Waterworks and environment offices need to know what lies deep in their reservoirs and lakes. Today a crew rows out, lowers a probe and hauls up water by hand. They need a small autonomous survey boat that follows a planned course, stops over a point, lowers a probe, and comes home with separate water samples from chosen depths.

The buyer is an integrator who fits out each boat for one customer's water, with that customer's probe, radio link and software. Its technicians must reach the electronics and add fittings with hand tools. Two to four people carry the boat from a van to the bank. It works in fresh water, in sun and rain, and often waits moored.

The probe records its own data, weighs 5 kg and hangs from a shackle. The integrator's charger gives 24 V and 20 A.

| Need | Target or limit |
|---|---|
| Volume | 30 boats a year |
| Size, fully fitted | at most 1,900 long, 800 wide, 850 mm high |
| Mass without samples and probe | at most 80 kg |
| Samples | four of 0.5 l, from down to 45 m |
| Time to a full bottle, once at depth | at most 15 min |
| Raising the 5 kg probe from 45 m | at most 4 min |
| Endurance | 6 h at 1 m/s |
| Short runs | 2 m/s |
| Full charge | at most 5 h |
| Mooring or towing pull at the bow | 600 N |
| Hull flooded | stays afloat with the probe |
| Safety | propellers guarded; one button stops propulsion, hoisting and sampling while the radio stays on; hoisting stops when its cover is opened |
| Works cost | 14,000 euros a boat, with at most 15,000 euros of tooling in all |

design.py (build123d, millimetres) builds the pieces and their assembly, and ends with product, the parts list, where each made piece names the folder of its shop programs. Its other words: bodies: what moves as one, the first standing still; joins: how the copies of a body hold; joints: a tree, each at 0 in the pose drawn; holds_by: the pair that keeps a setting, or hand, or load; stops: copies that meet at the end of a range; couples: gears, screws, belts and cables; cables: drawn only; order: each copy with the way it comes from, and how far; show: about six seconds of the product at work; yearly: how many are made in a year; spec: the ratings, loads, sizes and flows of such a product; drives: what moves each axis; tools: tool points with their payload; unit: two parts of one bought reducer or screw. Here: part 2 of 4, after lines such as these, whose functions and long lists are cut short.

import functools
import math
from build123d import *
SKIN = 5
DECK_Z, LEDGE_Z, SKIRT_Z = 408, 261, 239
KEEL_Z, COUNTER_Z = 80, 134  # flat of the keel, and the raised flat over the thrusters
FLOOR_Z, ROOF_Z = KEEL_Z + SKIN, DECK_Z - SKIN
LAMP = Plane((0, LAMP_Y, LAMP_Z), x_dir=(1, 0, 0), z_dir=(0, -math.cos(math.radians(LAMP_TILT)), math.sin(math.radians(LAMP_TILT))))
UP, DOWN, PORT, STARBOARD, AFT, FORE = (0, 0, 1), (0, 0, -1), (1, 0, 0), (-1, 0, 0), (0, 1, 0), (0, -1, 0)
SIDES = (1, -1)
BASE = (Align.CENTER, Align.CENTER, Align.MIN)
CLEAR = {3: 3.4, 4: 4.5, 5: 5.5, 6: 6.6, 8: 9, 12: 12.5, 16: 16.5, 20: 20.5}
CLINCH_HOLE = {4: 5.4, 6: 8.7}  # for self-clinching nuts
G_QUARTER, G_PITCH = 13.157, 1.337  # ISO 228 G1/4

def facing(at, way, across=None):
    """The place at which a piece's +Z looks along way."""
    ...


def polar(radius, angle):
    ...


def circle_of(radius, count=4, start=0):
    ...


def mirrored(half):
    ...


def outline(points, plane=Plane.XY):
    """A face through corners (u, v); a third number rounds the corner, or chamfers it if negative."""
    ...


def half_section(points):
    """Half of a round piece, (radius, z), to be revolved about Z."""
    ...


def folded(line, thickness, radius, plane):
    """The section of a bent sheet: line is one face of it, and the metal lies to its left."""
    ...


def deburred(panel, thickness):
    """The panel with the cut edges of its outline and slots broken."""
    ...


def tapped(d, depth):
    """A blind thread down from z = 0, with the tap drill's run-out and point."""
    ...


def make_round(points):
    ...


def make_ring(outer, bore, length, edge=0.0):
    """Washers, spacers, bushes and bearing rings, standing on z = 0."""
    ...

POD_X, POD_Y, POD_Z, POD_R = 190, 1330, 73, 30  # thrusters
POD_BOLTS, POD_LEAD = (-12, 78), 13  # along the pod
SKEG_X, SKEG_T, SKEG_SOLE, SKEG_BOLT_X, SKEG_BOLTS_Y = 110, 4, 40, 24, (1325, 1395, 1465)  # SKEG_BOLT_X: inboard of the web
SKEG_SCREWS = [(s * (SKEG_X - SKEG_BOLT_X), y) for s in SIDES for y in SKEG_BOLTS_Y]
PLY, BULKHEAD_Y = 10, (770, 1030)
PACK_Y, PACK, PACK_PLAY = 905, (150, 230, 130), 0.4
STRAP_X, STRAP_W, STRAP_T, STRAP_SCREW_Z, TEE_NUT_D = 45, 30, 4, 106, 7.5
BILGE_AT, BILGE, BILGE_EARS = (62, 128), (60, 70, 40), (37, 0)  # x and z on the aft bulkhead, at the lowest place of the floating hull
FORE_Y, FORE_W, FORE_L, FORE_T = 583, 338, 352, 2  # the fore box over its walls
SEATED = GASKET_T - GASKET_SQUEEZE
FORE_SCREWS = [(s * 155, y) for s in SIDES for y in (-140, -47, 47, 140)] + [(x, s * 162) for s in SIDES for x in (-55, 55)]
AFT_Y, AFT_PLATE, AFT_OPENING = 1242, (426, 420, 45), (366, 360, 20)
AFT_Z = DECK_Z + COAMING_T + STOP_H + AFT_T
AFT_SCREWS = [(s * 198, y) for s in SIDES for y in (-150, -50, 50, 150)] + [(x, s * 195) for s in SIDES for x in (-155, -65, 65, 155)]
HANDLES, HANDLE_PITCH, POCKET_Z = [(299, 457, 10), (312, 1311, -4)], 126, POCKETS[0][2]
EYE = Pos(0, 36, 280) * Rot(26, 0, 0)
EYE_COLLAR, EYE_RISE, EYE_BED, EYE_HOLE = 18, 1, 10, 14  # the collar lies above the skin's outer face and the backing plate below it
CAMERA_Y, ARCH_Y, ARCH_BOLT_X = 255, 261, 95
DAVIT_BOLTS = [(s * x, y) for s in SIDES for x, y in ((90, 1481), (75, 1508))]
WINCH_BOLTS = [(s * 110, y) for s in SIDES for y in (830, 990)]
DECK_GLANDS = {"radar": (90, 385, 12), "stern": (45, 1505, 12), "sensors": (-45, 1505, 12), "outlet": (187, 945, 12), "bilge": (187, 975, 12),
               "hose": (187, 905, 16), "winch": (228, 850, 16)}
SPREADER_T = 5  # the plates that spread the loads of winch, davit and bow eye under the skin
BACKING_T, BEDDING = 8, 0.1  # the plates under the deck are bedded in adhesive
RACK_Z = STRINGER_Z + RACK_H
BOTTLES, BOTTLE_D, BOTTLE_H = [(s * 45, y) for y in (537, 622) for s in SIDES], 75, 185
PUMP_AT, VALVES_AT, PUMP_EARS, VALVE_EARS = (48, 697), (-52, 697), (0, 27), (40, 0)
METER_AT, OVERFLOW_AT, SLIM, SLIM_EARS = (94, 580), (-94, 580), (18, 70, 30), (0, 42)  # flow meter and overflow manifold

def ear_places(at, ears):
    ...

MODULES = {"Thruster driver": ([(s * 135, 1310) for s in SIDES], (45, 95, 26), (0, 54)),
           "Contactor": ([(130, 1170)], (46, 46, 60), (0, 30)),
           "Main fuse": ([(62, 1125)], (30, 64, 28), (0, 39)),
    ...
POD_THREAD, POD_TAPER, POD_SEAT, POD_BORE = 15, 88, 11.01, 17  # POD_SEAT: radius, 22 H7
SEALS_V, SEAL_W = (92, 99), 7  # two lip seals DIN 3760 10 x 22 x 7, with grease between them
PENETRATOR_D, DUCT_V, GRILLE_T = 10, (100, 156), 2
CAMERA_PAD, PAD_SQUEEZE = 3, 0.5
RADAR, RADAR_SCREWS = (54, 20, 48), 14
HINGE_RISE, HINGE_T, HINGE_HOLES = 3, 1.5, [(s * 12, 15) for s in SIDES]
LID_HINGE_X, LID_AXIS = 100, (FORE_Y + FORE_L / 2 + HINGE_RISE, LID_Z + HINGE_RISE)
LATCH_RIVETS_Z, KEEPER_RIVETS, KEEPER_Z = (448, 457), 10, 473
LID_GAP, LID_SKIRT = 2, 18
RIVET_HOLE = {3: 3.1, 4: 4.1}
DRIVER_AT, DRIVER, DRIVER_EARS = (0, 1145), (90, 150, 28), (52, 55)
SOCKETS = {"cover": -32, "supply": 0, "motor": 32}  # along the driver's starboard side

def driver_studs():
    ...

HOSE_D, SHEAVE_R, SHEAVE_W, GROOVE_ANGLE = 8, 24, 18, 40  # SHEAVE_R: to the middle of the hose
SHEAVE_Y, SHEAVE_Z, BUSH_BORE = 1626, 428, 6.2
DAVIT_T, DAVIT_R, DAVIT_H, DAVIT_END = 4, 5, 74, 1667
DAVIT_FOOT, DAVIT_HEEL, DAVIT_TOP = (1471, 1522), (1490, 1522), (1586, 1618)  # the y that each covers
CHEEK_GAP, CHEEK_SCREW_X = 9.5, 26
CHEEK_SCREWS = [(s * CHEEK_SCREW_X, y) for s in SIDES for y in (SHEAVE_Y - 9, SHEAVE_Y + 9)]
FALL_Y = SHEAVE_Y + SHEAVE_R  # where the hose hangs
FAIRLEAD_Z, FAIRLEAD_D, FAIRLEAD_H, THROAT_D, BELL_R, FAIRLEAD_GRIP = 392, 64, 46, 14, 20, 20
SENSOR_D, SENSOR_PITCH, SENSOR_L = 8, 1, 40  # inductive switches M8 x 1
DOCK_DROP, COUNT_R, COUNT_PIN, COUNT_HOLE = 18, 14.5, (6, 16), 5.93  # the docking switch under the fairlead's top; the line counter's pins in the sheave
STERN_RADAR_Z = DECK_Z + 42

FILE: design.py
def make_davit():
    """The stern arch: two legs that lean aft, a head for the sheave and a tab for the radar."""
    heel, head = Vector(124, 0), Vector(50, DAVIT_H)
    way = (head - heel).normalized()
    low, high = heel + way * 26, head - way * 8
    at_y = lambda y: Plane.XZ.offset(-y)
    with BuildPart() as side:
        extrude(folded([(90, 0), tuple(heel)[:2], tuple(low)[:2]], DAVIT_T, DAVIT_R, at_y(DAVIT_HEEL[0])), DAVIT_HEEL[1] - DAVIT_HEEL[0], dir=AFT)
        extrude(outline([(65, DAVIT_FOOT[0], 4), (100, DAVIT_FOOT[0], 4), (100, DAVIT_FOOT[1]), (65, DAVIT_FOOT[1], 4)]), DAVIT_T, dir=UP)
        leg = Face(Wire.make_polygon([(low.X, DAVIT_HEEL[0], low.Y), (low.X, DAVIT_HEEL[1], low.Y), (high.X, DAVIT_TOP[1], high.Y), (high.X, DAVIT_TOP[0], high.Y)]))
        extrude(leg, DAVIT_T, dir=(-way.Y, 0, way.X))
    with BuildPart() as p:
        add([side.part, side.part.mirror(Plane.YZ)])
        extrude(folded(mirrored([tuple(high)[:2], tuple(head)[:2]]), DAVIT_T, DAVIT_R, at_y(DAVIT_TOP[0])), DAVIT_TOP[1] - DAVIT_TOP[0], dir=AFT)
        extrude(folded([(DAVIT_END, 12), (DAVIT_END, DAVIT_H), (DAVIT_TOP[0], DAVIT_H)], DAVIT_T, DAVIT_R, Plane.YZ), 33, both=True)
        with Locations(*DAVIT_BOLTS):
            Hole(CLEAR[6] / 2, DAVIT_T)
        with Locations(*[(x, y, DAVIT_H) for x, y in CHEEK_SCREWS]):
            Hole(CLEAR[4] / 2, DAVIT_T)
        with Locations(*[facing((s * RADAR_SCREWS, DAVIT_END, STERN_RADAR_Z - DECK_Z), AFT) for s in SIDES]):
            Hole(CLEAR[4] / 2, DAVIT_T)
    return p.part


CHEEK_H, CHEEK_LOW, CHEEK_FRONT, STERN_RIM = DECK_Z + DAVIT_H - DAVIT_T - SHEAVE_Z, FAIRLEAD_Z - SHEAVE_Z, 17, 32


def make_cheek():
    """The port one: a channel that shuts the hose in beside the sheave's rim and carries the fairlead."""
    with BuildPart() as p:
        extrude(folded([(33, CHEEK_H), (CHEEK_GAP, CHEEK_H), (CHEEK_GAP, CHEEK_LOW), (33, CHEEK_LOW)], DAVIT_T, DAVIT_R, Plane.XZ.offset(CHEEK_FRONT)), CHEEK_FRONT + STERN_RIM, dir=AFT)
        with Locations(facing((CHEEK_GAP, 0, 0), PORT)):
            Hole(CLEAR[6] / 2, DAVIT_T)
        with Locations(*[(x, y - SHEAVE_Y, CHEEK_H) for x, y in CHEEK_SCREWS if x > 0], (CHEEK_SCREW_X, SHEAVE_R, CHEEK_LOW)):
            Hole(2, DAVIT_T)
    return p.part


def make_starboard_cheek():
    """Tapped for the line counter"""
    with BuildPart() as p:
        add(mirror(make_cheek(), Plane.YZ, mode=Mode.PRIVATE))
        with Locations(facing((-CHEEK_GAP, 0, COUNT_R), PORT)):
            Hole(SENSOR_D / 2, DAVIT_T)
    return p.part


def make_fairlead():
    """A bell mouth: whichever way the hose trails, it comes to the sheave plumb. The strainer's ferrule docks in its throat."""
    r, throat = FAIRLEAD_D / 2, THROAT_D / 2
    with BuildPart() as p:
        revolve(half_section([(throat, 0, -1), (throat, -FAIRLEAD_H, BELL_R), (r, -FAIRLEAD_H, 1.5), (r, 0, -0.5)]), Axis.Z)
        with Locations(*[facing((s * CHEEK_SCREW_X, 0, -FAIRLEAD_H), DOWN) for s in SIDES]):
            CounterBoreHole(CLEAR[4] / 2, 4, FAIRLEAD_H - FAIRLEAD_GRIP, FAIRLEAD_H)
        with Locations(facing((0, -r, -DOCK_DROP), FORE)):
            Hole(SENSOR_D / 2, r)
    return p.part


def make_sheave(rim=26):
    """The groove's flanks open wider than the 8 degrees that the level wind leads the hose aside."""
    w, seat, half = SHEAVE_W / 2, HOSE_D / 2 + 0.2, math.radians(GROOVE_ANGLE / 2)
    apex = SHEAVE_R + 0.2 - seat / math.sin(half)
    mouth = (rim - apex) * math.tan(half)
    with BuildPart() as p:
        revolve(half_section([(5.1, -w, -0.3), (rim, -w, -0.5), (rim, -mouth), (apex, 0, seat), (rim, mouth), (rim, w, -0.5), (5.1, w, -0.3)]), Axis.Z)
    return p.part


def make_stern_sheave():
    """Deeper, with four steel pins for the line counter"""
    with BuildPart() as p:
        add(make_sheave(STERN_RIM))
        with Locations(*circle_of(COUNT_R)):
            Hole(COUNT_HOLE / 2, SHEAVE_W)
    return p.part


def make_sheave_bush():
    return make_ring(10, BUSH_BORE, 2 * CHEEK_GAP, 0.3)


# ---------------------------------------------------------------- winch (side views: u is aft and v is up from the drum's axis)
DRUM_Y, DRUM_Z = 897, 563
PLATE_X, PLATE_T = 142, 6  # inner face
OUTER_X = PLATE_X + PLATE_T
FRONT_U, REAR_U, TOP_V, FOOT_V, KNEE_V, BROW_U = -115, 131, 170, -128, 77, -78
COVER_T, COVER_R = 1.5, 8
BELT_CENTRES, PULLEY_TEETH, BELT_PITCH = 137.5, 20, 5  # belt HTD 375-5M
SCREW_U, ROD_U = -46, 41
WIND_V = math.sqrt(BELT_CENTRES ** 2 - SCREW_U ** 2)
TIE_RODS, TIE_BAR, FOOT_SCREWS = [(-50, 161), (-72, 104)], (113, 160), [(-68, -108), (116, -108)]
HUB_BOLTS, CAP_BOLTS = circle_of(31), circle_of(17, 4, 45)
LOCK_R, LOCK_ANGLE, LOCK_STROKE = 72, 112, 7.5
SPACERS = [(-54, -35), (-54, 57), (-9, 137), (33, -50)]
BAR, GUARD_T, GUARD_X = 20, 2.5, 170.5  # GUARD_X: inner face, to starboard
DRUM_W, CORE_D, CORE_T, FLANGE_D, FLANGE_T = 232, 130, 3, 222, 6  # the flanges stand 14 above four crossed layers
FLANGE_X = DRUM_W / 2 + FLANGE_T
STAY_D, STAY_L, STAY_THREAD = 10, DRUM_W - 1, 12  # shorter than the core, so that the flanges clamp it
STAYS, STUB_BOLTS = circle_of(CORE_D / 2 - CORE_T - STAY_D / 2, 4, 45), circle_of(22)
BEARING_X = 136  # inner side of the drum's bearings
PULLEY_X, PULLEY_W, SHAFT_END, KEY = 154, 14, 225, (5, 156, 219)
GEARBOX_BOLTS = circle_of(32.5, 4, 45)
STROKE, OVERRUN, CARRIAGE_X, TURNS = DRUM_W - HOSE_D, 2, 48, 28  # TURNS: in a layer
LEAD = STROKE / (TURNS - 1)
COIL_GUARD, COIL_GUARD_AT, COIL_GUARD_SCREWS = (35, 6), (110, 71), (-8.5, 8.5)
SWITCH_SCREW = (-96, -98)  # holds the cover's interlock switch inside the port plate
ROLLER = (54, 10)  # from the screw's axis; the cover above it keeps the hose in its groove


def plate_threads(starboard):
    """(u, v, diameter)"""
    holes = [(u, v, 5) for u, v in HUB_BOLTS] + [(c + u, WIND_V + v, 4) for c in (SCREW_U, ROD_U) for u, v in CAP_BOLTS]
    return holes + ([(u, v, 5) for u, v in SPACERS] if starboard else [(*polar(LOCK_R, LOCK_ANGLE), 12)])


def plate_pilots():
    return [(0, 0, 52), (SCREW_U, WIND_V, 24), (ROD_U, WIND_V, 24)]


def guard_screws():
    return [(COIL_GUARD_AT[0] + u, COIL_GUARD_AT[1]) for u in COIL_GUARD_SCREWS]


def plate_holes(starboard):
    return [(u, v, CLEAR[3]) for u, v in guard_screws()] + ([] if starboard else [(*SWITCH_SCREW, CLEAR[4])])


def make_side_plate(starboard=False):
    with BuildPart() as p:
        with BuildSketch():
            add(outline([(FRONT_U, -78, 8), (-91, FOOT_V, 8), (REAR_U, FOOT_V, 10), (REAR_U, TOP_V, COVER_R), (BROW_U, TOP_V, COVER_R), (FRONT_U, KNEE_V, COVER_R)]))
            for u, v, d in plate_pilots() + plate_threads(starboard) + plate_holes(starboard) + [(u, v, CLEAR[6]) for u, v in TIE_RODS]:
                with Locations((u, v)):
                    Circle(d / 2, mode=Mode.SUBTRACT)
        extrude(amount=PLATE_T)
        with Locations(*[facing((u, v, 0), DOWN) if starboard else Pos(u, v, PLATE_T) for u, v in [TIE_BAR, *FOOT_SCREWS]]):
            CounterSinkHole(CLEAR[6] / 2, 6.7, PLATE_T, 90)
    return p.part


def make_starboard_plate():
    return make_side_plate(starboard=True)


ROD_D, TIE_THREAD, COVER_SCREWS_X = 12, 14, (-90, 90)


def make_tie_rod():
    with BuildPart() as p:
        Cylinder(ROD_D / 2, 2 * PLATE_X)
        with Locations(facing((0, 0, PLATE_X), UP), facing((0, 0, -PLATE_X), DOWN)):
            add(tapped(6, TIE_THREAD), mode=Mode.SUBTRACT)
    return p.part


def make_tie_bar():
    with BuildPart() as p:
        Box(2 * PLATE_X, BAR, BAR)
        with Locations(facing((PLATE_X, 0, 0), PORT), facing((-PLATE_X, 0, 0), STARBOARD)):
            add(tapped(6, TIE_THREAD), mode=Mode.SUBTRACT)
        with Locations(*[(x, 0, BAR / 2) for x in COVER_SCREWS_X]):
            add(tapped(4, 10), mode=Mode.SUBTRACT)
    return p.part


def make_coil_guard():
    """Stands closer to the flanges than the hose is thick, so that a slack turn can't jump them."""
    with BuildPart() as p:
        Box(2 * PLATE_X, *COIL_GUARD)
        with Locations(*[facing((way[0] * PLATE_X, u, 0), way) for way in (PORT, STARBOARD) for u in COIL_GUARD_SCREWS]):
            add(tapped(3, 8), mode=Mode.SUBTRACT)
    return p.part


BASE_T, BASE_H, BASE_FRONT, LEAD_Z = 3, 60, 806, 427
COVER_FOOT_Z = 452
REAR_LEADS, REAR_LEAD_Z = {"cover": -60, "supply": -112}, AFT_Z + 12


def make_winch_base():
    """A channel that the side plates are screwed to, with a wall aft for the rear cover."""
    rear, flat = DRUM_Y + REAR_U, 2 * BASE_T + 1.5
    with BuildPart() as p:
        extrude(folded([(-PLATE_X, BASE_H), (-PLATE_X, 0), (PLATE_X, 0), (PLATE_X, BASE_H)], BASE_T, 4, Plane.XZ.offset(-BASE_FRONT)), rear - flat - BASE_FRONT, dir=AFT)
        extrude(folded([(BASE_FRONT, 0), (rear, 0), (rear, BASE_H - 6)], BASE_T, 4, Plane.YZ), PLATE_X - flat, both=True)
        with Locations(*WINCH_BOLTS):
            Hole(CLEAR[8] / 2, BASE_T)
        with Locations(*[facing((s * PLATE_X, DRUM_Y + u, DRUM_Z + v - DECK_Z), PORT) for s in SIDES for u, v in FOOT_SCREWS]):
            Hole(CLINCH_HOLE[6] / 2, BASE_T)
        with Locations(*[facing((x, rear, COVER_FOOT_Z - DECK_Z), AFT) for x in COVER_SCREWS_X]):
            Hole(CLINCH_HOLE[4] / 2, BASE_T)
        with Locations(facing((PLATE_X, DECK_GLANDS["winch"][1], LEAD_Z - DECK_Z), PORT), *[facing((x, rear, REAR_LEAD_Z - DECK_Z), AFT) for x in REAR_LEADS.values()]):
            Hole(6, BASE_T)
    return p.part


COVER_HINGE_X, COVER_HINGE_U = 77, -15
GRIP_V, GRIP_H, GRIP_T, GRIP_RIVETS = 22, 23, 2.5, [(s * 74, t * 8) for s in SIDES for t in SIDES]


def front_cover_panel():
    with BuildPart() as p:
        extrude(folded([(FRONT_U, -72), (FRONT_U, KNEE_V), (BROW_U, TOP_V), (COVER_HINGE_U - 1, TOP_V)], COVER_T, COVER_R, Plane.YZ), OUTER_X, both=True)
        with Locations(*[(s * COVER_HINGE_X + a, COVER_HINGE_U - b, TOP_V) for s in SIDES for a, b in HINGE_HOLES]):
            Hole(RIVET_HOLE[4] / 2, COVER_T)
        with Locations(*[facing((x, FRONT_U, GRIP_V + v), FORE) for x, v in GRIP_RIVETS]):
            Hole(RIVET_HOLE[4] / 2, COVER_T)
    return p.part


def make_front_cover():
    return deburred(front_cover_panel(), COVER_T)


def rear_cover_panel():
    with BuildPart() as p:
        extrude(folded([(COVER_HINGE_U + 1, TOP_V), (REAR_U, TOP_V), (REAR_U, COVER_FOOT_Z - 8 - DRUM_Z)], COVER_T, COVER_R, Plane.YZ), OUTER_X, both=True)
        with BuildSketch(Plane.XZ.offset(-REAR_U)):  # the hose's slot
            with Locations((0, 120)):
                RectangleRounded(STROKE, 20, 8)
        extrude(amount=COVER_T, both=True, mode=Mode.SUBTRACT)
        with Locations(*[(s * COVER_HINGE_X + a, COVER_HINGE_U + b, TOP_V) for s in SIDES for a, b in HINGE_HOLES]):
            Hole(RIVET_HOLE[4] / 2, COVER_T)
        with Locations(*[(x, TIE_BAR[0], TOP_V) for x in COVER_SCREWS_X], *[facing((x, REAR_U, COVER_FOOT_Z - DRUM_Z), AFT) for x in COVER_SCREWS_X]):
            Hole(CLEAR[4] / 2, COVER_T)
    return p.part


def make_rear_cover():
    return deburred(rear_cover_panel(), COVER_T)


def make_cover_grip():
    with BuildPart() as p:
        extrude(folded(mirrored([(-82, 0), (-60, 0), (-44, GRIP_H)]), GRIP_T, 3, Plane.XZ), 15, both=True)
        with Locations(*GRIP_RIVETS):
            Hole(RIVET_HOLE[4] / 2, GRIP_T)
    return p.part


GUARD, GUARD_H = (-68.5, 48, -65, 152.5), 17  # u from, to; v from, to


def make_belt_guard():
    """Covers the level wind's belt and carries the gearmotor."""
    u0, u1, v0, v1 = GUARD
    flat = 2 * GUARD_T + 0.5
    with BuildPart() as p:
        extrude(folded([(u0, GUARD_H), (u0, 0), (u1, 0), (u1, GUARD_H)], GUARD_T, 2.5, Plane.XZ.offset(-v0 - flat)), v1 - v0 - 2 * flat, dir=AFT)
        extrude(folded([(v0, GUARD_H), (v0, 0), (v1, 0), (v1, GUARD_H)], GUARD_T, 2.5, Plane.YZ.offset(u0 + flat)), u1 - u0 - 2 * flat, dir=PORT)
        Hole(14, GUARD_T)
        with Locations(*GEARBOX_BOLTS):
            Hole(CLEAR[6] / 2, GUARD_T)
        with Locations(*SPACERS):
            Hole(CLEAR[5] / 2, GUARD_T)
    return p.part


def make_guard_spacer():
    return make_ring(10, CLEAR[5], GUARD_X - OUTER_X, 0.3)


HOUSING_T, NOSE_R, CAP_T = 5, 20, 3


def make_bearing_housing(nose=0):
    """z = 0 lies on the side plate's outer face; the 6004 floats in its H7 seat, since the gearmotor locates the drum."""
    inner = BEARING_X - OUTER_X
    crown = [(NOSE_R, HOUSING_T), (NOSE_R, HOUSING_T + nose, -1), (11, HOUSING_T + nose, -0.5), (11, 3), (17, 3)] if nose else [(17, HOUSING_T, -0.5)]
    with BuildPart() as p:
        revolve(half_section([(21.01, inner, -0.5), (25.97, inner, -0.5), (25.97, 0), (37, 0, -0.5), (37, HOUSING_T, -1), *crown, (17, 1), (21.01, 1)]), Axis.Z)
        with Locations(*HUB_BOLTS):
            Hole(CLEAR[5] / 2, HOUSING_T)
    return p.part


FORK_T, UNION_X, ELBOW_X, TAIL_D = 1.5, 167, 186, 9  # the rotary union's hexagon stands outside the housing's nose


def make_port_housing():
    return make_bearing_housing(nose=13)


def make_union_stay():
    """A fork under the housing's lowest screw, which keeps the union's body from turning"""
    screw, arm, tail = HUB_BOLTS[3][1], -NOSE_R - 1, ELBOW_X - OUTER_X - HOUSING_T
    with BuildPart() as p:
        extrude(folded([(screw - 6, 0), (arm, 0), (arm, tail + 6)], FORK_T, FORK_T, Plane.YZ), 8.5, both=True)
        with BuildSketch(Plane.XZ.offset(-arm)):
            with Locations((0, tail + 6)):
                SlotOverall(26, TAIL_D + 0.4, rotation=90)
        extrude(amount=FORK_T, mode=Mode.SUBTRACT)
        with Locations((0, screw)):
            Hole(CLEAR[5] / 2, FORK_T)
    return p.part


CARRIAGE = (52, -25, 108, -13, 21)  # width; y from, to; z from, to
CAP_IN = STROKE / 2 + OVERRUN + CARRIAGE[0] / 2 - OUTER_X  # the spigots are the carriage's stops
WIND_SEAT = [(7.5, -1.5), (9.51, -1.5), (9.51, CAP_IN, -0.4)]  # 19 H7


def make_cap(inside, crown):
    with BuildPart() as p:
        revolve(half_section([*inside, (11.97, CAP_IN, -0.4), (11.97, 0), (22, 0, -0.4), (22, CAP_T, -0.8), *crown]), Axis.Z)
        with Locations(*CAP_BOLTS):
            Hole(CLEAR[4] / 2, CAP_T)
    return p.part


CROWN_H = 7
CROWN = [(11, CAP_T), (11, CROWN_H, -1.5), (2, CROWN_H)]  # an M4 screw shuts the grease hole in its middle


def make_screw_cap():
    """Closed, with a seat for a 6800."""
    return make_cap([(2, 0), (7.5, 0), *WIND_SEAT], CROWN)


def make_drive_cap():
    """The same, open for the screw's pulley"""
    return make_cap(WIND_SEAT, [(7.5, CAP_T, -0.4)])


def make_rod_cap():
    return make_cap([(2, -0.5), (6.02, -0.5), (6.02, CAP_IN, -0.4)], CROWN)


LOCK_BOSS = 8


def make_lock_boss():
    return make_ring(28, CLEAR[12], LOCK_BOSS, 1)


HOSE_ENTRY, ELBOW_TURN = DRUM_W / 2 - 10, 30
RISER_D, RISER_WALL, RISER_R, RISER_START, RISER_END = 6, 0.8, 15, 10, (56, -33)
NOTCH_FLOOR, NOTCH_W = 50, 22  # the hose is pushed onto the riser and clipped from outside, in this notch of the core


def make_riser():
    """Leads the water from the core's surface to the elbow on the drum's axis"""
    with BuildPart() as p:
        with BuildLine():
            FilletPolyline((RISER_START, 0), (RISER_END[0], 0), RISER_END, radius=RISER_R)
        with BuildSketch(Plane.YZ.offset(RISER_START)):
            Circle(RISER_D / 2)
            Circle(RISER_D / 2 - RISER_WALL, mode=Mode.SUBTRACT)
        sweep()
    return p.part


def make_drum_core():
    with BuildPart() as p:
        Cylinder(CORE_D / 2, DRUM_W)
        Cylinder(CORE_D / 2 - CORE_T, DRUM_W, mode=Mode.SUBTRACT)
        with Locations((NOTCH_FLOOR, 0, DRUM_W / 2)):
            Box(CORE_D, CORE_D, NOTCH_W, align=(Align.MIN, Align.CENTER, Align.MAX), mode=Mode.SUBTRACT)
    return p.part


def make_drum_flange():
    with BuildPart() as p:
        with BuildSketch():
            Circle(FLANGE_D / 2)
            Circle(12.5, mode=Mode.SUBTRACT)
            for places, d in ((STUB_BOLTS, 5), (STAYS, CLEAR[5]), (circle_of(LOCK_R), 8.5)):
                with Locations(*places):
                    Circle(d / 2, mode=Mode.SUBTRACT)
        extrude(amount=FLANGE_T)
    return p.part


def make_drum_stay():
    with BuildPart() as p:
        Cylinder(STAY_D / 2, STAY_L)
        with Locations(facing((0, 0, STAY_L / 2), UP), facing((0, 0, -STAY_L / 2), DOWN)):
            add(tapped(5, STAY_THREAD), mode=Mode.SUBTRACT)
    return p.part


STUB_T, G_DEPTH = 6, 11


def stub_root():
    """Spigot, flange and shoulder of both stub shafts; z is the distance from the boat's middle."""
    return [(12.48, DRUM_W / 2, -0.5), (12.48, FLANGE_X), (28, FLANGE_X, -0.5), (28, FLANGE_X + STUB_T, -0.5), (12.5, FLANGE_X + STUB_T, 1), (12.5, BEARING_X, -0.3), (10, BEARING_X)]


def make_hollow_stub():
    """G1/4 at both ends, for the elbow and the rotary union"""
    g, core, a, b = G_QUARTER / 2, 5.9, DRUM_W / 2, UNION_X
    bore = [(g, b), (g, b - G_DEPTH), (core, b - G_DEPTH), (core, a + G_DEPTH), (g, a + G_DEPTH), (g, a)]
    with BuildPart() as p:
        revolve(half_section([*stub_root(), (10, OUTER_X + 1), (9.9, OUTER_X + 2), (9.9, b, -0.5), *bore]), Axis.Z)
        with Locations(*[(x, y, FLANGE_X) for x, y in STUB_BOLTS]):
            Hole(CLEAR[5] / 2, STUB_T)
    return p.part


def make_drive_stub():
    """Keyway to DIN 6885"""
    with BuildPart() as p:
        revolve(half_section([(0, DRUM_W / 2), *stub_root(), (10, PULLEY_X, -0.5), (6.99, PULLEY_X), (6.99, SHAFT_END, -0.5), (0, SHAFT_END)]), Axis.Z)
        with Locations(*[(x, y, FLANGE_X) for x, y in STUB_BOLTS]):
            Hole(CLEAR[5] / 2, STUB_T)
        with Locations((0, 0, SHAFT_END)):
            add(tapped(5, 10), mode=Mode.SUBTRACT)
        with BuildSketch(Plane.YZ.offset(4)):
            with Locations((0, (KEY[1] + KEY[2]) / 2)):
                SlotOverall(KEY[2] - KEY[1], KEY[0], rotation=90)
        extrude(amount=4, mode=Mode.SUBTRACT)
    return p.part


PAWL_PLATE_T, BRIDGE = 3, 8  # BRIDGE: height of the carriage under the hose
SLOT_W, PAWL_SCREWS, PAWL_HOLE = 2 * CHEEK_GAP, 16, 12.1
AXLE_POCKETS = ((1, 11, 7), (-1, 16, 9))  # side, diameter and depth, for the head and the nut of the sheave's bolt


def carriage_bores():
    """(y, z, diameter); the guide rod's is wide enough for the acetal's growth in the sun."""
    return (0, 0, 14.25), (ROD_U - SCREW_U, 0, 12.5), (*ROLLER, BUSH_BORE)


def make_carriage():
    """Slides on the screw and the guide rod, and carries the pawl and the hose's sheave"""
    w, y0, y1, z0, z1 = CARRIAGE
    with BuildPart() as p:
        extrude(outline(mirrored([(w / 2, y0, 3), (w / 2, y1, 3)]), Plane.XY.offset(z0)), z1 - z0, dir=UP)
        extrude(outline(mirrored([(SLOT_W / 2, -9, 5), (SLOT_W / 2, y1 - 9, 5)]), Plane.XY.offset(z0)), z1 - z0, dir=UP, mode=Mode.SUBTRACT)
        extrude(outline(mirrored([(SLOT_W / 2, 60), (SLOT_W / 2, y1)]), Plane.XY.offset(BRIDGE)), z1, dir=UP, mode=Mode.SUBTRACT)
        for y, z, d in carriage_bores():
            with Locations(facing((0, y, z), PORT)):
                Hole(d / 2, w)
        for side, d, depth in AXLE_POCKETS:
            with Locations(facing((side * w / 2, *ROLLER), PORT)):
                Hole(d / 2, depth)
        with Locations(facing((0, y0, 0), FORE)):
            Hole(PAWL_HOLE / 2, -y0 - 7)
        with Locations(*[facing((s * PAWL_SCREWS, y0, 0), FORE) for s in SIDES]):
            add(tapped(4, 11), mode=Mode.SUBTRACT)
    return p.part


def make_pawl_plate():
    with BuildPart() as p:
        with BuildSketch():
            RectangleRounded(2 * PAWL_SCREWS + 14, 18, 4)
            with GridLocations(2 * PAWL_SCREWS, 0, 2, 1):
                Circle(CLEAR[4] / 2, mode=Mode.SUBTRACT)
        extrude(amount=PAWL_PLATE_T)
    return p.part


def make_screw(head, d, length, key, top):
    """head: its outline above the shank; key: across the socket's flats."""
    with BuildPart() as p:
        revolve(half_section([(0, -length), (d / 2, -length, -0.1 * d), *head, (0, top)]), Axis.Z)
        with BuildSketch(Plane.XY.offset(top)):
            RegularPolygon(key / 2, 6, major_radius=False)
        extrude(amount=-0.35 * d, mode=Mode.SUBTRACT)
    return p.part


@functools.cache
def make_cap_screw(d, length):
    """ISO 4762"""
    head, key = {4: (7, 3), 5: (8.5, 4), 6: (10, 5), 8: (13, 6)}[d]
    return make_screw([(d / 2, 0), (head / 2, 0), (head / 2, d, -0.1 * d)], d, length, key, d)


@functools.cache
def make_button_screw(d, length):
    """ISO 7380"""
    head, key, top = {3: (5.7, 2, 1.65), 4: (7.6, 2.5, 2.2), 5: (9.5, 3, 2.75), 6: (10.5, 4, 3.3)}[d]
    return make_screw([(d / 2, 0), (head / 2, 0), (head / 2, 0.15 * top), (0.4 * head, 0.65 * top), (0.65 * key, top)], d, length, key, top)


@functools.cache
def make_flat_screw(d, length):
    """ISO 10642"""
    return make_screw([(d / 2, -0.62 * d), (1.115 * d, 0)], d, length, {4: 2.5, 6: 4}[d], 0)


@functools.cache
def make_tapping_screw(length):
    return make_round([(0, -length), (0.4, -length), (2.1, 3.4 - length), (2.1, 0), (4, 0), (4, 2), (2.6, 3.5), (0, 3.5)])


@functools.cache
def make_nut(d, lock=True):
    """ISO 10511 with a nylon insert, or ISO 4035"""
    flats, height, collar = {4: (7, 3.2, 5), 5: (8, 4.7, 6.2), 6: (10, 5.2, 7), 8: (13, 6.8, 9.2), 12: (18, 6, 0), 16: (24, 8, 0), 20: (30, 10, 0)}[d]
    with BuildPart() as p:
        with BuildSketch():
            RegularPolygon(flats / 2, 6, major_radius=False)
        extrude(amount=height)
        if lock:
            Cylinder(0.45 * flats, collar, align=BASE)
        Hole(d / 2, 12)
    return p.part


@functools.cache
def make_rivet(d, grip):
    head = [(d / 2, 0), (0.875 * d, 0), (0.65 * d, 0.42 * d), (0, 0.6 * d)]
    return make_round([(r, -grip - z) for r, z in head[::-1]] + head)


@functools.cache
def make_gland(d, reach):
    flats, top = {12: (15, 22), 16: (19, 25)}[d]
    with BuildPart() as p:
        revolve(half_section([(0.28 * d, -reach), (d / 2, -reach), (d / 2, 5.5), (0.55 * flats, 5.5), (0.55 * flats, top, 3), (0.28 * d, top)]), Axis.Z)
        with BuildSketch():
            RegularPolygon(flats / 2, 6, major_radius=False)
            Circle(0.28 * d, mode=Mode.SUBTRACT)
        extrude(amount=3.5)
    return p.part


SENSOR_LEAD_D, TWIN_X = 3, 1.8  # the two switches' leads, and their places in a gland


def make_twin_gland():
    """Its seal has a hole for each of two leads."""
    with BuildPart() as p:
        add(make_gland(12, LONG_THREAD))
        with BuildSketch(Plane.XY.offset(14)):
            Circle(4.5)
            with Locations(*[(s * TWIN_X, 0) for s in SIDES]):
                Circle(SENSOR_LEAD_D / 2, mode=Mode.SUBTRACT)
        extrude(amount=7)
    return p.part


BEARINGS = {"6004": (20, 27, 42, 12), "6800": (10, 12.9, 19, 5), "6900": (10, 13.8, 22, 6)}


def make_inner_ring(name):
    bore, between, _, width = BEARINGS[name]
    return make_ring(between, bore, width)


def make_outer_ring(name):
    _, between, outer, width = BEARINGS[name]
    return make_ring(outer, between + 0.2, width, 0.3)


def make_pin(d, length):
    return make_round([(0, 0), (d / 2, 0, -0.3), (d / 2, length, -0.3), (0, length)])


def make_lip_seal():
    """Its open side looks at the water."""
    return make_round([(6, 0), (POD_SEAT + 0.02, 0, -0.5), (POD_SEAT + 0.02, SEAL_W), (9, SEAL_W), (9, 2), (7, 2), (7, 6), (5.6, 6), (4.98, 5), (4.98, 4), (6, 2)])


def make_hose_clip():
    with BuildPart() as p:
        Cylinder(HOSE_D / 2 + 0.8, 8)
        with Locations((0, 7.2)):
            Box(9, 5.6, 8)
            Cylinder(2.5, 11, rotation=(0, 90, 0))
        Hole(HOSE_D / 2, 8)
    return p.part


def make_sensor(reach):
    """Its lock nut stands on z = 0, and its face is reach below."""
    with BuildPart() as p:
        with Locations((0, 0, -reach)):
            Cylinder(SENSOR_D / 2, SENSOR_L, align=BASE)
        with BuildSketch():
            RegularPolygon(6.5, 6, major_radius=False)
        extrude(amount=4)
    return p.part


SWITCH_BOX, SWITCH_OFFSET = (11, 42, 12), (-1, 16)  # its middle from its screw


def make_cover_switch():
    with BuildPart() as p:
        with Locations((*SWITCH_OFFSET, -SWITCH_BOX[2])):
            Box(*SWITCH_BOX, align=BASE)
        Hole(2, 9)
    return p.part


def make_cover_magnet():
    with BuildPart() as p:
        Box(12, 18, 8, align=BASE)
    return p.part


def make_tee_nut():
    return make_round([(3, -9), (TEE_NUT_D / 2, -9), (TEE_NUT_D / 2, 0), (9.5, 0), (9.5, 1.5), (3, 1.5)])


def make_o_ring(bore, cord):
    with BuildPart() as p:
        Torus((bore + cord) / 2, cord / 2)
    return p.part


HANDLE_LEAN = 17  # outboard, which leaves the fingers 30 behind the grip


def make_carry_handle():
    """Moulded rubber over a cranked steel strap."""
    half, side = HANDLE_PITCH / 2, [(0, 0), (0, 10), (HANDLE_LEAN, 28), (HANDLE_LEAN, 50)]
    with BuildPart() as p:
        extrude(folded(mirrored([(-half - 9, 0), (-half + 13, 0), (-half + 24, 29), (-20, 38)]), 6, 4, Plane.YZ), 9 + HANDLE_LEAN, both=True)
        extrude(outline([(x + 9, z) for x, z in side] + [(x - 9, z) for x, z in side[::-1]], Plane.XZ), HANDLE_PITCH, both=True, mode=Mode.INTERSECT)
        with Locations(*[(0, s * half) for s in SIDES]):
            Hole(CLEAR[6] / 2, 6)
    return p.part


EYE_SHANK = 30


def make_bow_eye():
    with BuildPart() as p:
        revolve(half_section([(0, -EYE_SHANK), (4, -EYE_SHANK, -0.8), (4, 0), (EYE_COLLAR / 2, 0), (EYE_COLLAR / 2, 3), (6, 6), (0, 6)]), Axis.Z)
        with Locations(Pos(0, 0, 13.5) * Rot(90, 0, 0)):
            Torus(8.5, 3)
    return p.part


CAMERA_R, CAMERA_H = 41, 51


def camera_window():
    with BuildPart() as p:
        with BuildSketch(Plane.XZ.offset(18)):
            with Locations((0, 26)):
                SlotOverall(40, 26, rotation=90)
        extrude(amount=30)
    return p.part


def camera_shell():
    return make_round([(3, -22), (10, -22, -0.5), (10, 0), (CAMERA_R, 0), (CAMERA_R, CAMERA_H, 37.5), (0, CAMERA_H), (0, -5), (3, -5)])


def make_camera():
    return camera_shell() - camera_window()


def make_camera_lens():
    return camera_shell() & camera_window()


def make_radar():
    """Its back lies on y = 0."""
    with BuildPart() as p:
        with Locations((0, -RADAR[1] / 2)):
            Box(*RADAR)
        fillet(p.edges().filter_by(Axis.Y), 4)
        with Locations(*[facing((s * RADAR_SCREWS, 0, 0), AFT) for s in SIDES]):
            Hole(2, 8)
        with Locations(facing((RADAR[0] / 2, -RADAR[1] / 2, 0), PORT)):
            Cylinder(5, 6, align=BASE)
    return p.part


def make_fitting(d, reach, head):
    """A unit that goes through a panel on a threaded stem; head: its outline above the panel."""
    return make_round([(0, -reach), (d / 2, -reach, -0.5), (d / 2, 0), *head, (0, head[-1][1])])


def make_main_switch():
    with BuildPart() as p:
        add(make_fitting(20, 30, [(26, 0), (26, 13, 3)]))
        with Locations((0, 0, 13)):
            Box(10, 40, 4, align=BASE)
    return p.part


LONG_THREAD, OUTLET_TAIL = 15, 25  # of the fittings through the deck


def make_outlet():
    with BuildPart() as p:
        revolve(half_section([(0, -OUTLET_TAIL), (4, -OUTLET_TAIL), (4, -LONG_THREAD), (6, -LONG_THREAD), (6, 0), (9, 0), (9, 3), (6, 3), (6, 13, 2), (0, 13)]), Axis.Z)
        with Locations(facing((0, 0, 8), PORT)):
            Cylinder(4, 20, align=BASE)
            Cylinder(2.5, 20, align=BASE, mode=Mode.SUBTRACT)
        with Locations((0, 0, -OUTLET_TAIL)):
            Cylinder(2.5, OUTLET_TAIL + 9, align=BASE, mode=Mode.SUBTRACT)
    return p.part


def make_hinge_leaf(middle):
    """A hinge's leaf along +Y, its pin along X; the one with the outer knuckles holds the pin."""
    knuckles = [(0, 15.6)] if middle else [(14, 12), (-14, 12)]
    with BuildPart() as p:
        with Locations((0, 12.4, -HINGE_RISE)):
            Box(40, 18.4, HINGE_T, align=BASE)
        for x, length in knuckles:
            with Locations((x, 2, -HINGE_RISE)):
                Box(length, 4, HINGE_T, align=BASE)
            with Locations((x, 0, 0)):
                Cylinder(HINGE_RISE - 0.05, length, rotation=(0, 90, 0))
        Cylinder(1.55 if middle else 1.5, 40, rotation=(0, 90, 0), mode=Mode.SUBTRACT if middle else Mode.ADD)
        with Locations(*HINGE_HOLES):
            Hole(RIVET_HOLE[4] / 2, 4)
    return p.part


LATCH_PIVOT = (-5, 438)  # ahead of the wall, and height; it lies behind the hook, so that the seal's push keeps the lever shut


def make_latch_base():
    with BuildPart() as p:
        with Locations((0, -0.75, 447)):
            Box(18, 1.5, 30)
        with Locations(*[(s * 8, -4.5, LATCH_PIVOT[1]) for s in SIDES]):
            Box(2, 9, 8)
        with Locations((0, *LATCH_PIVOT)):
            Cylinder(1.5, 16, rotation=(0, 90, 0))
        with Locations(*[facing((0, 0, z), FORE) for z in LATCH_RIVETS_Z]):
            Hole(RIVET_HOLE[3] / 2, 2)
    return p.part


def make_latch_lever():
    y, z = LATCH_PIVOT
    with BuildPart() as p:
        extrude(outline([(y + 3, z - 3, 2.9), (y + 3, z + 3, 2), (y - 6.5, z + 10), (y - 6.5, KEEPER_Z), (y - 0.7, KEEPER_Z, 0.8), (y - 0.7, KEEPER_Z + 3),
                         (y - 9, KEEPER_Z + 3, 2), (y - 9, z + 6), (y - 2, z - 3, 2)], Plane.YZ), 6.5, both=True)
        with Locations(facing((0, y, z), PORT)):
            Hole(1.55, 8)
    return p.part


def make_latch_keeper():
    """Its back lies on y = 0; the ramp on its lug draws the lid down."""
    with BuildPart() as p:
        with Locations((0, -0.75, 0)):
            Box(28, 1.5, 11)
        extrude(outline([(0, 0), (-3, 0), (-7, -2), (-7, -4), (0, -4)], Plane.YZ), 4, both=True)
        with Locations(*[facing((s * KEEPER_RIVETS, 0, 0), FORE) for s in SIDES]):
            Hole(RIVET_HOLE[3] / 2, 2)
    return p.part


EAR_T, BILGE_FOOT = 3, 6  # the bilge pump's feet keep the points of its screws inside the bulkhead


def make_module(size, ears, thickness=EAR_T):
    """A boxed unit with screw ears."""
    with BuildPart() as p:
        Box(*size, align=BASE)
        fillet(p.edges().filter_by(Axis.Z), 4)
        for x, y in ears:
            with BuildSketch():
                toward = (x - math.copysign(9, x), y) if abs(x) > size[0] / 2 else (x, y - math.copysign(9, y))
                SlotCenterPoint(((x + toward[0]) / 2, (y + toward[1]) / 2), (x, y), 12)
            extrude(amount=thickness)
        with Locations(*ears):
            Hole(CLEAR[4] / 2, thickness)
    return p.part


def make_tray_module(name):
    _, size, ears = MODULES[name]
    return make_module(size, ear_places((0, 0), ears))


def make_battery():
    with BuildPart() as p:
        Box(*PACK, align=BASE)
        fillet(p.edges().filter_by(Axis.Z), 8)
        with Locations((0, 90, PACK[2])):
            Box(24, 20, 10, align=BASE)
        with Locations((0, -PACK[1] / 2, PACK[2] - 45)):  # the grip that it is drawn out by
            Box(90, 50, 28, mode=Mode.SUBTRACT)
    return p.part


NIPPLE_H, CAP_PORT = 10, 11


def make_bottle():
    """Its tight cap has an inlet and an overflow"""
    r = BOTTLE_D / 2
    with BuildPart() as p:
        revolve(half_section([(0, 0), (r, 0, 5), (r, 145, 8), (20, 162), (20, 168), (22, 168), (22, BOTTLE_H, -1), (0, BOTTLE_H)]), Axis.Z)
        revolve(half_section([(0, BOTTLE_H - 3), (19, BOTTLE_H - 3), (19, 161), (r - 1, 144), (r - 1, 4), (r - 5, 1), (0, 1)]), Axis.Z, mode=Mode.SUBTRACT)
        with Locations(*[(0, s * CAP_PORT, BOTTLE_H) for s in SIDES]):
            Cylinder(3, NIPPLE_H, align=BASE)
            Hole(2, NIPPLE_H)
    return p.part


METER_PORTS, OVERFLOW_PORTS = (-24, 24), (-30, -18, -6, 6, 18, 30)


def make_slim_unit(ports):
    with BuildPart() as p:
        add(make_module(SLIM, ear_places((0, 0), SLIM_EARS)))
        with Locations(*[(0, y, SLIM[2]) for y in ports]):
            Cylinder(3, NIPPLE_H, align=BASE)
    return p.part


def make_bilge_pump():
    """Its back lies on z = 0, and +Y is up"""
    with BuildPart() as p:
        add(make_module(BILGE, ear_places((0, 0), BILGE_EARS), BILGE_FOOT))
        with Locations(facing((-18, BILGE[1] / 2, 16), AFT)):
            Cylinder(4, NIPPLE_H, align=BASE)
    return p.part


PUMP_AXIS = 33


def make_pump_case():
    with BuildPart() as p:
        add(make_module((84, 40, 8), ear_places((0, 0), PUMP_EARS)))
        with Locations(facing((-42, 0, PUMP_AXIS), PORT)):
            Cylinder(19, 60, align=BASE)
        with Locations(facing((14, 0, PUMP_AXIS), PORT)):
            Cylinder(28, 28, align=BASE)
        with Locations(facing((24, 0, PUMP_AXIS), PORT)):
            Cylinder(22, 18, align=BASE, mode=Mode.SUBTRACT)
        with Locations(*[(33, s * 14, PUMP_AXIS + 20) for s in SIDES]):
            Cylinder(4, 16, align=BASE)
    return p.part


def make_pump_rotor():
    with BuildPart() as p:
        Cylinder(16, 3, align=BASE)
        with PolarLocations(14, 3):
            Cylinder(7.9, 16, align=BASE)
    return p.part


VALVE_PORTS = [(x, 12) for x in (-24, -8, 8, 24)]


def make_valve_block():
    with BuildPart() as p:
        add(make_module((66, 50, 40), ear_places((0, 0), VALVE_EARS)))
        with Locations(*[(x, -y, 40) for x, y in VALVE_PORTS], (24, 12, 40), (-24, 12, 40)):
            Cylinder(3, 10, align=BASE)
    return p.part

def make_gearmotor():
    """A worm gear of 30 centres with its motor, brake and encoder; its flange lies on z = 0 and it stands out to -Z"""
    with BuildPart() as p:
        extrude(outline([(-37, -38, 26), (57, -38, 14), (57, 55), (2, 55), (2, 37), (-37, 37, 26)]), 52, dir=DOWN)
        chamfer(p.faces().sort_by(Axis.Z)[0].edges(), 12)
        with Locations(facing((30, 55, -28), AFT)):
            Cylinder(27, 78, align=BASE)
            Cylinder(23, 108, align=BASE)
        Hole(12.6, 60)
        with Locations(*GEARBOX_BOLTS):
            Hole(3, 12)
    return p.part


def keyed_bore():
    """14 H7 with a 5 mm keyway, DIN 6885"""
    with BuildSketch() as s:
        Circle(7)
        with Locations((5, 0)):
            Rectangle(8.6, KEY[0])
    return s.sketch


def make_output_sleeve():
    with BuildPart() as p:
        Cylinder(12.5, SHAFT_END + 0.2 - PULLEY_X - PULLEY_W, align=BASE)
        extrude(keyed_bore(), 60, mode=Mode.SUBTRACT)
    return p.part


PULLEY_R = round(PULLEY_TEETH * BELT_PITCH / math.pi / 2 - 0.57, 2)  # HTD 5M, over the teeth


def make_pulley(keyed):
    with BuildPart() as p:
        with BuildSketch():
            Circle(PULLEY_R)
            with PolarLocations(PULLEY_R - 0.6, PULLEY_TEETH, 9):
                Circle(1.6, mode=Mode.SUBTRACT)
        extrude(amount=PULLEY_W)
        if keyed:  # and without flanges, so that the belt slips on
            extrude(keyed_bore(), PULLEY_W, mode=Mode.SUBTRACT)
        else:
            with Locations((0, 0, 0), (0, 0, PULLEY_W - 2)):
                Cylinder(18, 2, align=BASE)
            Hole(5, PULLEY_W)
            with Locations(facing((0, 0, PULLEY_W / 2), PORT)):
                Cylinder(2, 18, align=BASE, mode=Mode.SUBTRACT)
    return p.part


def make_belt():
    with BuildPart() as p:
        with BuildSketch():
            for r, mode in ((PULLEY_R + 1.7, Mode.ADD), (PULLEY_R, Mode.SUBTRACT)):
                SlotCenterPoint((SCREW_U / 2, WIND_V / 2), (0, 0), 2 * r, mode=mode)
        extrude(amount=4.5, both=True)
    return p.part


def make_key():
    with BuildPart() as p:
        with BuildSketch():
            SlotOverall(KEY[2] - KEY[1], KEY[0])
        extrude(amount=KEY[0])
    return p.part


def make_wind_screw():
    seat, end = OUTER_X - 7, PULLEY_X + PULLEY_W
    with BuildPart() as p:
        revolve(half_section([(0, -end), (5, -end, -0.5), (5, -seat), (6, -seat), (6, 2 - seat), (7, 2 - seat), (7, seat - 2), (6, seat - 2), (6, seat), (5, seat), (5, seat + 5, -0.5), (0, seat + 5)]), Axis.Z)
        with Locations((5.5, 0, -PULLEY_X - PULLEY_W / 2)):
            Box(2, 10, 8, mode=Mode.SUBTRACT)
    return p.part


UNION_HEX, ELBOW_DROP, BARB_L = 6, 26, 16


def make_union_rotor():
    with BuildPart() as p:
        revolve(half_section([(0, UNION_X - 10), (G_QUARTER / 2, UNION_X - 10), (G_QUARTER / 2, UNION_X), (5, UNION_X), (5, ELBOW_X - 4), (0, ELBOW_X - 4)]), Axis.Z)
        with BuildSketch(Plane.XY.offset(UNION_X)):
            RegularPolygon(8.5, 6, major_radius=False)
        extrude(amount=UNION_HEX)
        Hole(3, ELBOW_X)
    return p.part


def make_union_body():
    start, floor = UNION_X + UNION_HEX + 0.1, ELBOW_X - 3.9
    with BuildPart() as p:
        revolve(half_section([(0, start), (10, start), (10, ELBOW_X - 5, -0.5), (9, ELBOW_X - 5), (9, ELBOW_X + 9, 3), (0, ELBOW_X + 9)]), Axis.Z)
        with Locations(facing((0, 0, ELBOW_X), FORE)):
            Cylinder(TAIL_D / 2, ELBOW_DROP, align=BASE)
            Cylinder(3, ELBOW_DROP + BARB_L, align=BASE)
            Cylinder(2.3, ELBOW_DROP + BARB_L, align=BASE, mode=Mode.SUBTRACT)
        revolve(half_section([(0, start), (5.05, start), (5.05, floor), (3, floor), (3, ELBOW_X + 3), (0, ELBOW_X + 3)]), Axis.Z, mode=Mode.SUBTRACT)
    return p.part


def make_drum_elbow():
    a, g = DRUM_W / 2, G_QUARTER / 2
    with BuildPart() as p:
        revolve(half_section([(0, HOSE_ENTRY - 7), (8, HOSE_ENTRY - 7, 2), (8, a), (g, a), (g, a + 10), (3, a + 10), (3, HOSE_ENTRY - 3), (0, HOSE_ENTRY - 3)]), Axis.Z)
        with Locations(facing((4, 0, HOSE_ENTRY), PORT)):
            Cylinder(4.5, 20, align=BASE)
        with BuildSketch(Plane(facing((14, 0, HOSE_ENTRY), PORT))):
            RegularPolygon(6, 6, major_radius=False)
        extrude(amount=10)
        for start, r in ((0, 2.5), (RISER_START, RISER_D / 2)):
            with Locations(facing((start, 0, HOSE_ENTRY), PORT)):
                Cylinder(r, 24, align=BASE, mode=Mode.SUBTRACT)
    return p.part


WOUND_R = CORE_D / 2 + 3.5 * HOSE_D  # to the middle of the fourth layer; the layers cross, and don't nest


def make_hose_coil():
    """Three full layers, and the fourth as far as the carriage; the 103 turns are one solid"""
    turns = [(WOUND_R - HOSE_D * (z > CARRIAGE_X - HOSE_D), z) for z in (k * LEAD - STROKE / 2 for k in range(TURNS))]
    crest = [q for r, z in turns for q in ((r + 1, z - HOSE_D / 2), (r + 5.5, z, 3.5))]
    step = next(k for k, (r, z) in enumerate(turns) if r < WOUND_R)
    crest.insert(2 * step, (WOUND_R + 1, turns[step][1] - HOSE_D / 2))
    with BuildPart() as p:
        revolve(half_section([(CORE_D / 2, -DRUM_W / 2), *crest, (turns[-1][0] + 1, DRUM_W / 2), (CORE_D / 2, DRUM_W / 2)]), Axis.Z)
        with Locations((RISER_END[0] - 3, RISER_END[1] - 2, DRUM_W / 2 - NOTCH_W)):  # where the first turn comes out of the notch
            Box(20, 44, NOTCH_W, align=BASE, mode=Mode.SUBTRACT)
    return p.part


LOCK_TIP, LOCK_NOSE = FLANGE_X + 2, FLANGE_X + 10


def make_lock_body():
    seat = OUTER_X + LOCK_BOSS
    with BuildPart() as p:
        revolve(half_section([(4.05, LOCK_NOSE), (6, LOCK_NOSE, -0.5), (6, seat), (4.05, seat)]), Axis.Z)
        with BuildSketch(Plane.XY.offset(seat)):
            RegularPolygon(7.5, 6, major_radius=False)
            Circle(4.05, mode=Mode.SUBTRACT)
        extrude(amount=3)
    return p.part


def make_lock_pin():
    knob = OUTER_X + LOCK_BOSS + 3 + LOCK_STROKE
    return make_round([(0, LOCK_TIP), (4, LOCK_TIP, -1), (4, LOCK_NOSE - 2), (5, LOCK_NOSE - 2), (5, LOCK_NOSE), (4, LOCK_NOSE), (4, knob), (7, knob), (7, knob + 4, 1.5), (0, knob + 4)])


STRAINER_Z, STRAINER_L, END_WASHER = 380, 165, 3


def make_strainer():
    """Heavy enough to sink the hose when that is full of air. Its ferrule is crimped on the hose's braid, and a probe is shackled to its eye"""
    foot = 25 - STRAINER_L
    with BuildPart() as p:
        revolve(half_section([(0, foot), (22, foot, 8), (22, -56), (6, -40), (6, 0, -1.5), (2.5, 0), (2.5, foot + 12), (0, foot + 12)]), Axis.Z)
        with Locations(*[Rot(0, 0, 30 + 60 * k) * facing((0, 0, foot + 16 + 6 * k), PORT) for k in range(9)]):
            Hole(1.5, 23)
        with Locations(facing((0, 0, 14 - STRAINER_L), PORT)):
            Torus(11, 3)
    return p.part


def make_end_washer():
    return make_ring(20, 5.3, END_WASHER)


def make_grommet():
    return make_round([(4, -1.5), (7, -1.5, 0.7), (7, 0), (6, 0), (6, BASE_T), (7, BASE_T), (7, BASE_T + 1.5, 0.7), (4, BASE_T + 1.5)])


PLUG_THREAD, PLUG_L = 8, 30


def driver_socket(name, out=0):
    return -DRIVER[0] / 2 - out, SOCKETS[name], DRIVER[2] / 2


def make_winch_driver():
    with BuildPart() as p:
        add(make_module(DRIVER, [(x - DRIVER_AT[0], y - DRIVER_AT[1]) for x, y in driver_studs()]))
        with Locations(*[facing(driver_socket(name), STARBOARD) for name in SOCKETS]):
            Hole(8, PLUG_THREAD + 2)
    return p.part


def make_puck():
    return make_fitting(12, 12, [(26, 0), (28, 8), (28, 19, 7)])


def make_lamp_module():
    return make_round([(0, 0), (17.5, 0), (17.5, 11), (16, 11), (5, 4), (0, 6)])


def make_insert():
    return make_round([(2.5, -8), (3, -8), (3, 0), (2.5, 0)])


@functools.cache
def make_clinch_nut(d):
    body, height = {4: (7.9, 2), 6: (11, 4)}[d]
    return make_round([(d / 2, -0.9), (CLINCH_HOLE[d] / 2, -0.9), (CLINCH_HOLE[d] / 2, 0), (body / 2, 0), (body / 2, height), (d / 2, height)])


def make_stud():
    return make_round([(0, 0), (2, 0), (2, 14, -0.4), (0, 14)])


SET_SCREW_L, WIND_FLAT = 8, 4.5  # tight on the wind screw's flat, it ends below the roots of the pulley's teeth


def make_set_screw():
    return make_screw([(2, 0)], 4, SET_SCREW_L, 2, 0)


# Bore, outside, thickness: ISO 7093 under the deck, ISO 7089 at the bow eye, and a bonded seal below the waterline
WASHERS = {"M5": (5.3, 15, 1.2), "M6": (6.4, 18, 1.6), "M8": (8.4, 24, 2), "eye": (8.4, 16, 1.6), "seal": (6.7, 11, 1)}


@functools.cache
def make_washer(name):
    bore, outer, thickness = WASHERS[name]
    return make_ring(outer, bore, thickness)


# ---------------------------------------------------------------- where the copies stand
def on_winch(x, u=0, v=0, way=PORT):
    return facing((x, DRUM_Y + u, DRUM_Z + v), way)


def outward(x, points):
    """On both side plates, looking out."""
    return [on_winch(s * x, u, v, way) for s, way in zip(SIDES, (PORT, STARBOARD)) for u, v in points]


def at_height(z, points, way=UP):
    return [facing((p[0], p[1], z), way) for p in points]


def round_about(places, points, z):
    return [at * Pos(*p, z) for at in places for p in points]


def under_deck(name, size, points, z=ROOF_Z):
    return {f"{name} washer": at_height(z, points, DOWN), f"{name} nut": at_height(z - WASHERS[size][2], points, DOWN)}


FLIP, ABOUT = Rot(180, 0, 0), Rot(0, 0, 180)
PODS = [facing((s * POD_X, POD_Y, POD_Z), AFT) for s in SIDES]
INSIDE_Z = COUNTER_Z + SKIN
POD_TOP, SEAL_T = INSIDE_Z + SEATED + BACKING_T, WASHERS["seal"][2]
POD_SCREWS = [(s * POD_X, POD_Y + v) for s in SIDES for v in POD_BOLTS]
SKEG_FLANGES = [(x, y) for x, y in SKEG_SCREWS if y == SKEG_BOLTS_Y[1]]
GRILLE_FACES = [Pos(0, 0, DUCT_V[0] - GRILLE_T) * FLIP, Pos(0, 0, DUCT_V[1] + GRILLE_T)]
SPREADER_Z = ROOF_Z - SPREADER_T
LAMP_SEAT, CAMERA_Z = LAMP.location * Pos(0, 0, SEATED), DECK_Z + CAMERA_PAD - PAD_SQUEEZE
EYE_INSIDE = EYE * FLIP * Pos(0, 0, EYE_BED + SPREADER_T)
FORE_BOLTS = [(x, FORE_Y + y) for x, y in FORE_SCREWS]
AFT_BOLTS = [(x, AFT_Y + y) for x, y in AFT_SCREWS]
ARCH_BOLTS = [(s * ARCH_BOLT_X, ARCH_Y) for s in SIDES]
FRONT_Y, KEEPER_Y = FORE_Y - FORE_L / 2, FORE_Y - FORE_L / 2 - LID_GAP - FORE_T
LID_LEAVES = [Pos(s * LID_HINGE_X, *LID_AXIS) * ABOUT for s in SIDES]
BOX_LEAVES = [facing((s * LID_HINGE_X, *LID_AXIS), AFT, PORT) for s in SIDES]
COVER_AXIS = (DRUM_Y + COVER_HINGE_U, DRUM_Z + TOP_V + COVER_T + HINGE_RISE)
REAR_LEAVES = [Pos(s * COVER_HINGE_X, *COVER_AXIS) for s in SIDES]
FRONT_LEAVES = [at * ABOUT for at in REAR_LEAVES]
GRIP = facing((0, DRUM_Y + FRONT_U - COVER_T, DRUM_Z + GRIP_V), FORE)
DRUM = on_winch(0) * Rot(0, 0, LOCK_ANGLE)
DRUM_ENDS, ENTRY = [DRUM, DRUM * FLIP], DRUM * Rot(0, 0, ELBOW_TURN)
BARBS = [ENTRY * facing((*RISER_END, HOSE_ENTRY), AFT, PORT), on_winch(ELBOW_X, 0, -ELBOW_DROP - BARB_L, UP)]  # the tips of the riser and of the union's elbow
WIND, LOCK = on_winch(0, SCREW_U, WIND_V), on_winch(0, *polar(LOCK_R, LOCK_ANGLE))
WIND_ENDS = [WIND, WIND * FLIP]
SLIDER = Pos(CARRIAGE_X, DRUM_Y + SCREW_U, DRUM_Z + WIND_V)
PAWL = SLIDER * facing((0, CARRIAGE[1], 0), FORE)
CARRIAGE_AXLE = SLIDER * facing((0, *ROLLER), PORT)
ROLLER_AT = (CARRIAGE_X, DRUM_Y + SCREW_U + ROLLER[0], DRUM_Z + WIND_V + ROLLER[1])
STERN_SHEAVE = facing((0, SHEAVE_Y, SHEAVE_Z), PORT)
GUARD_FACE = on_winch(-GUARD_X - GUARD_T)
PUMP = Pos(*PUMP_AT, RACK_Z)
PUMP_ROTOR = PUMP * facing((25, 0, PUMP_AXIS), PORT)
BILGE_PUMP = facing((BILGE_AT[0], BULKHEAD_Y[1] + PLY, BILGE_AT[1]), AFT)
FAIRLEAD = Pos(0, FALL_Y, FAIRLEAD_Z)
DOCK_SWITCH, LINE_COUNTER = FAIRLEAD * facing((0, -FAIRLEAD_D / 2, -DOCK_DROP), FORE), facing((-CHEEK_GAP - DAVIT_T, SHEAVE_Y, SHEAVE_Z + COUNT_R), STARBOARD)
WINCH_DRIVER = Pos(*DRIVER_AT, AFT_Z)

PLACES = {
    "Hull": [Pos()], "Deck": [Pos()], "Seam": [Pos()],
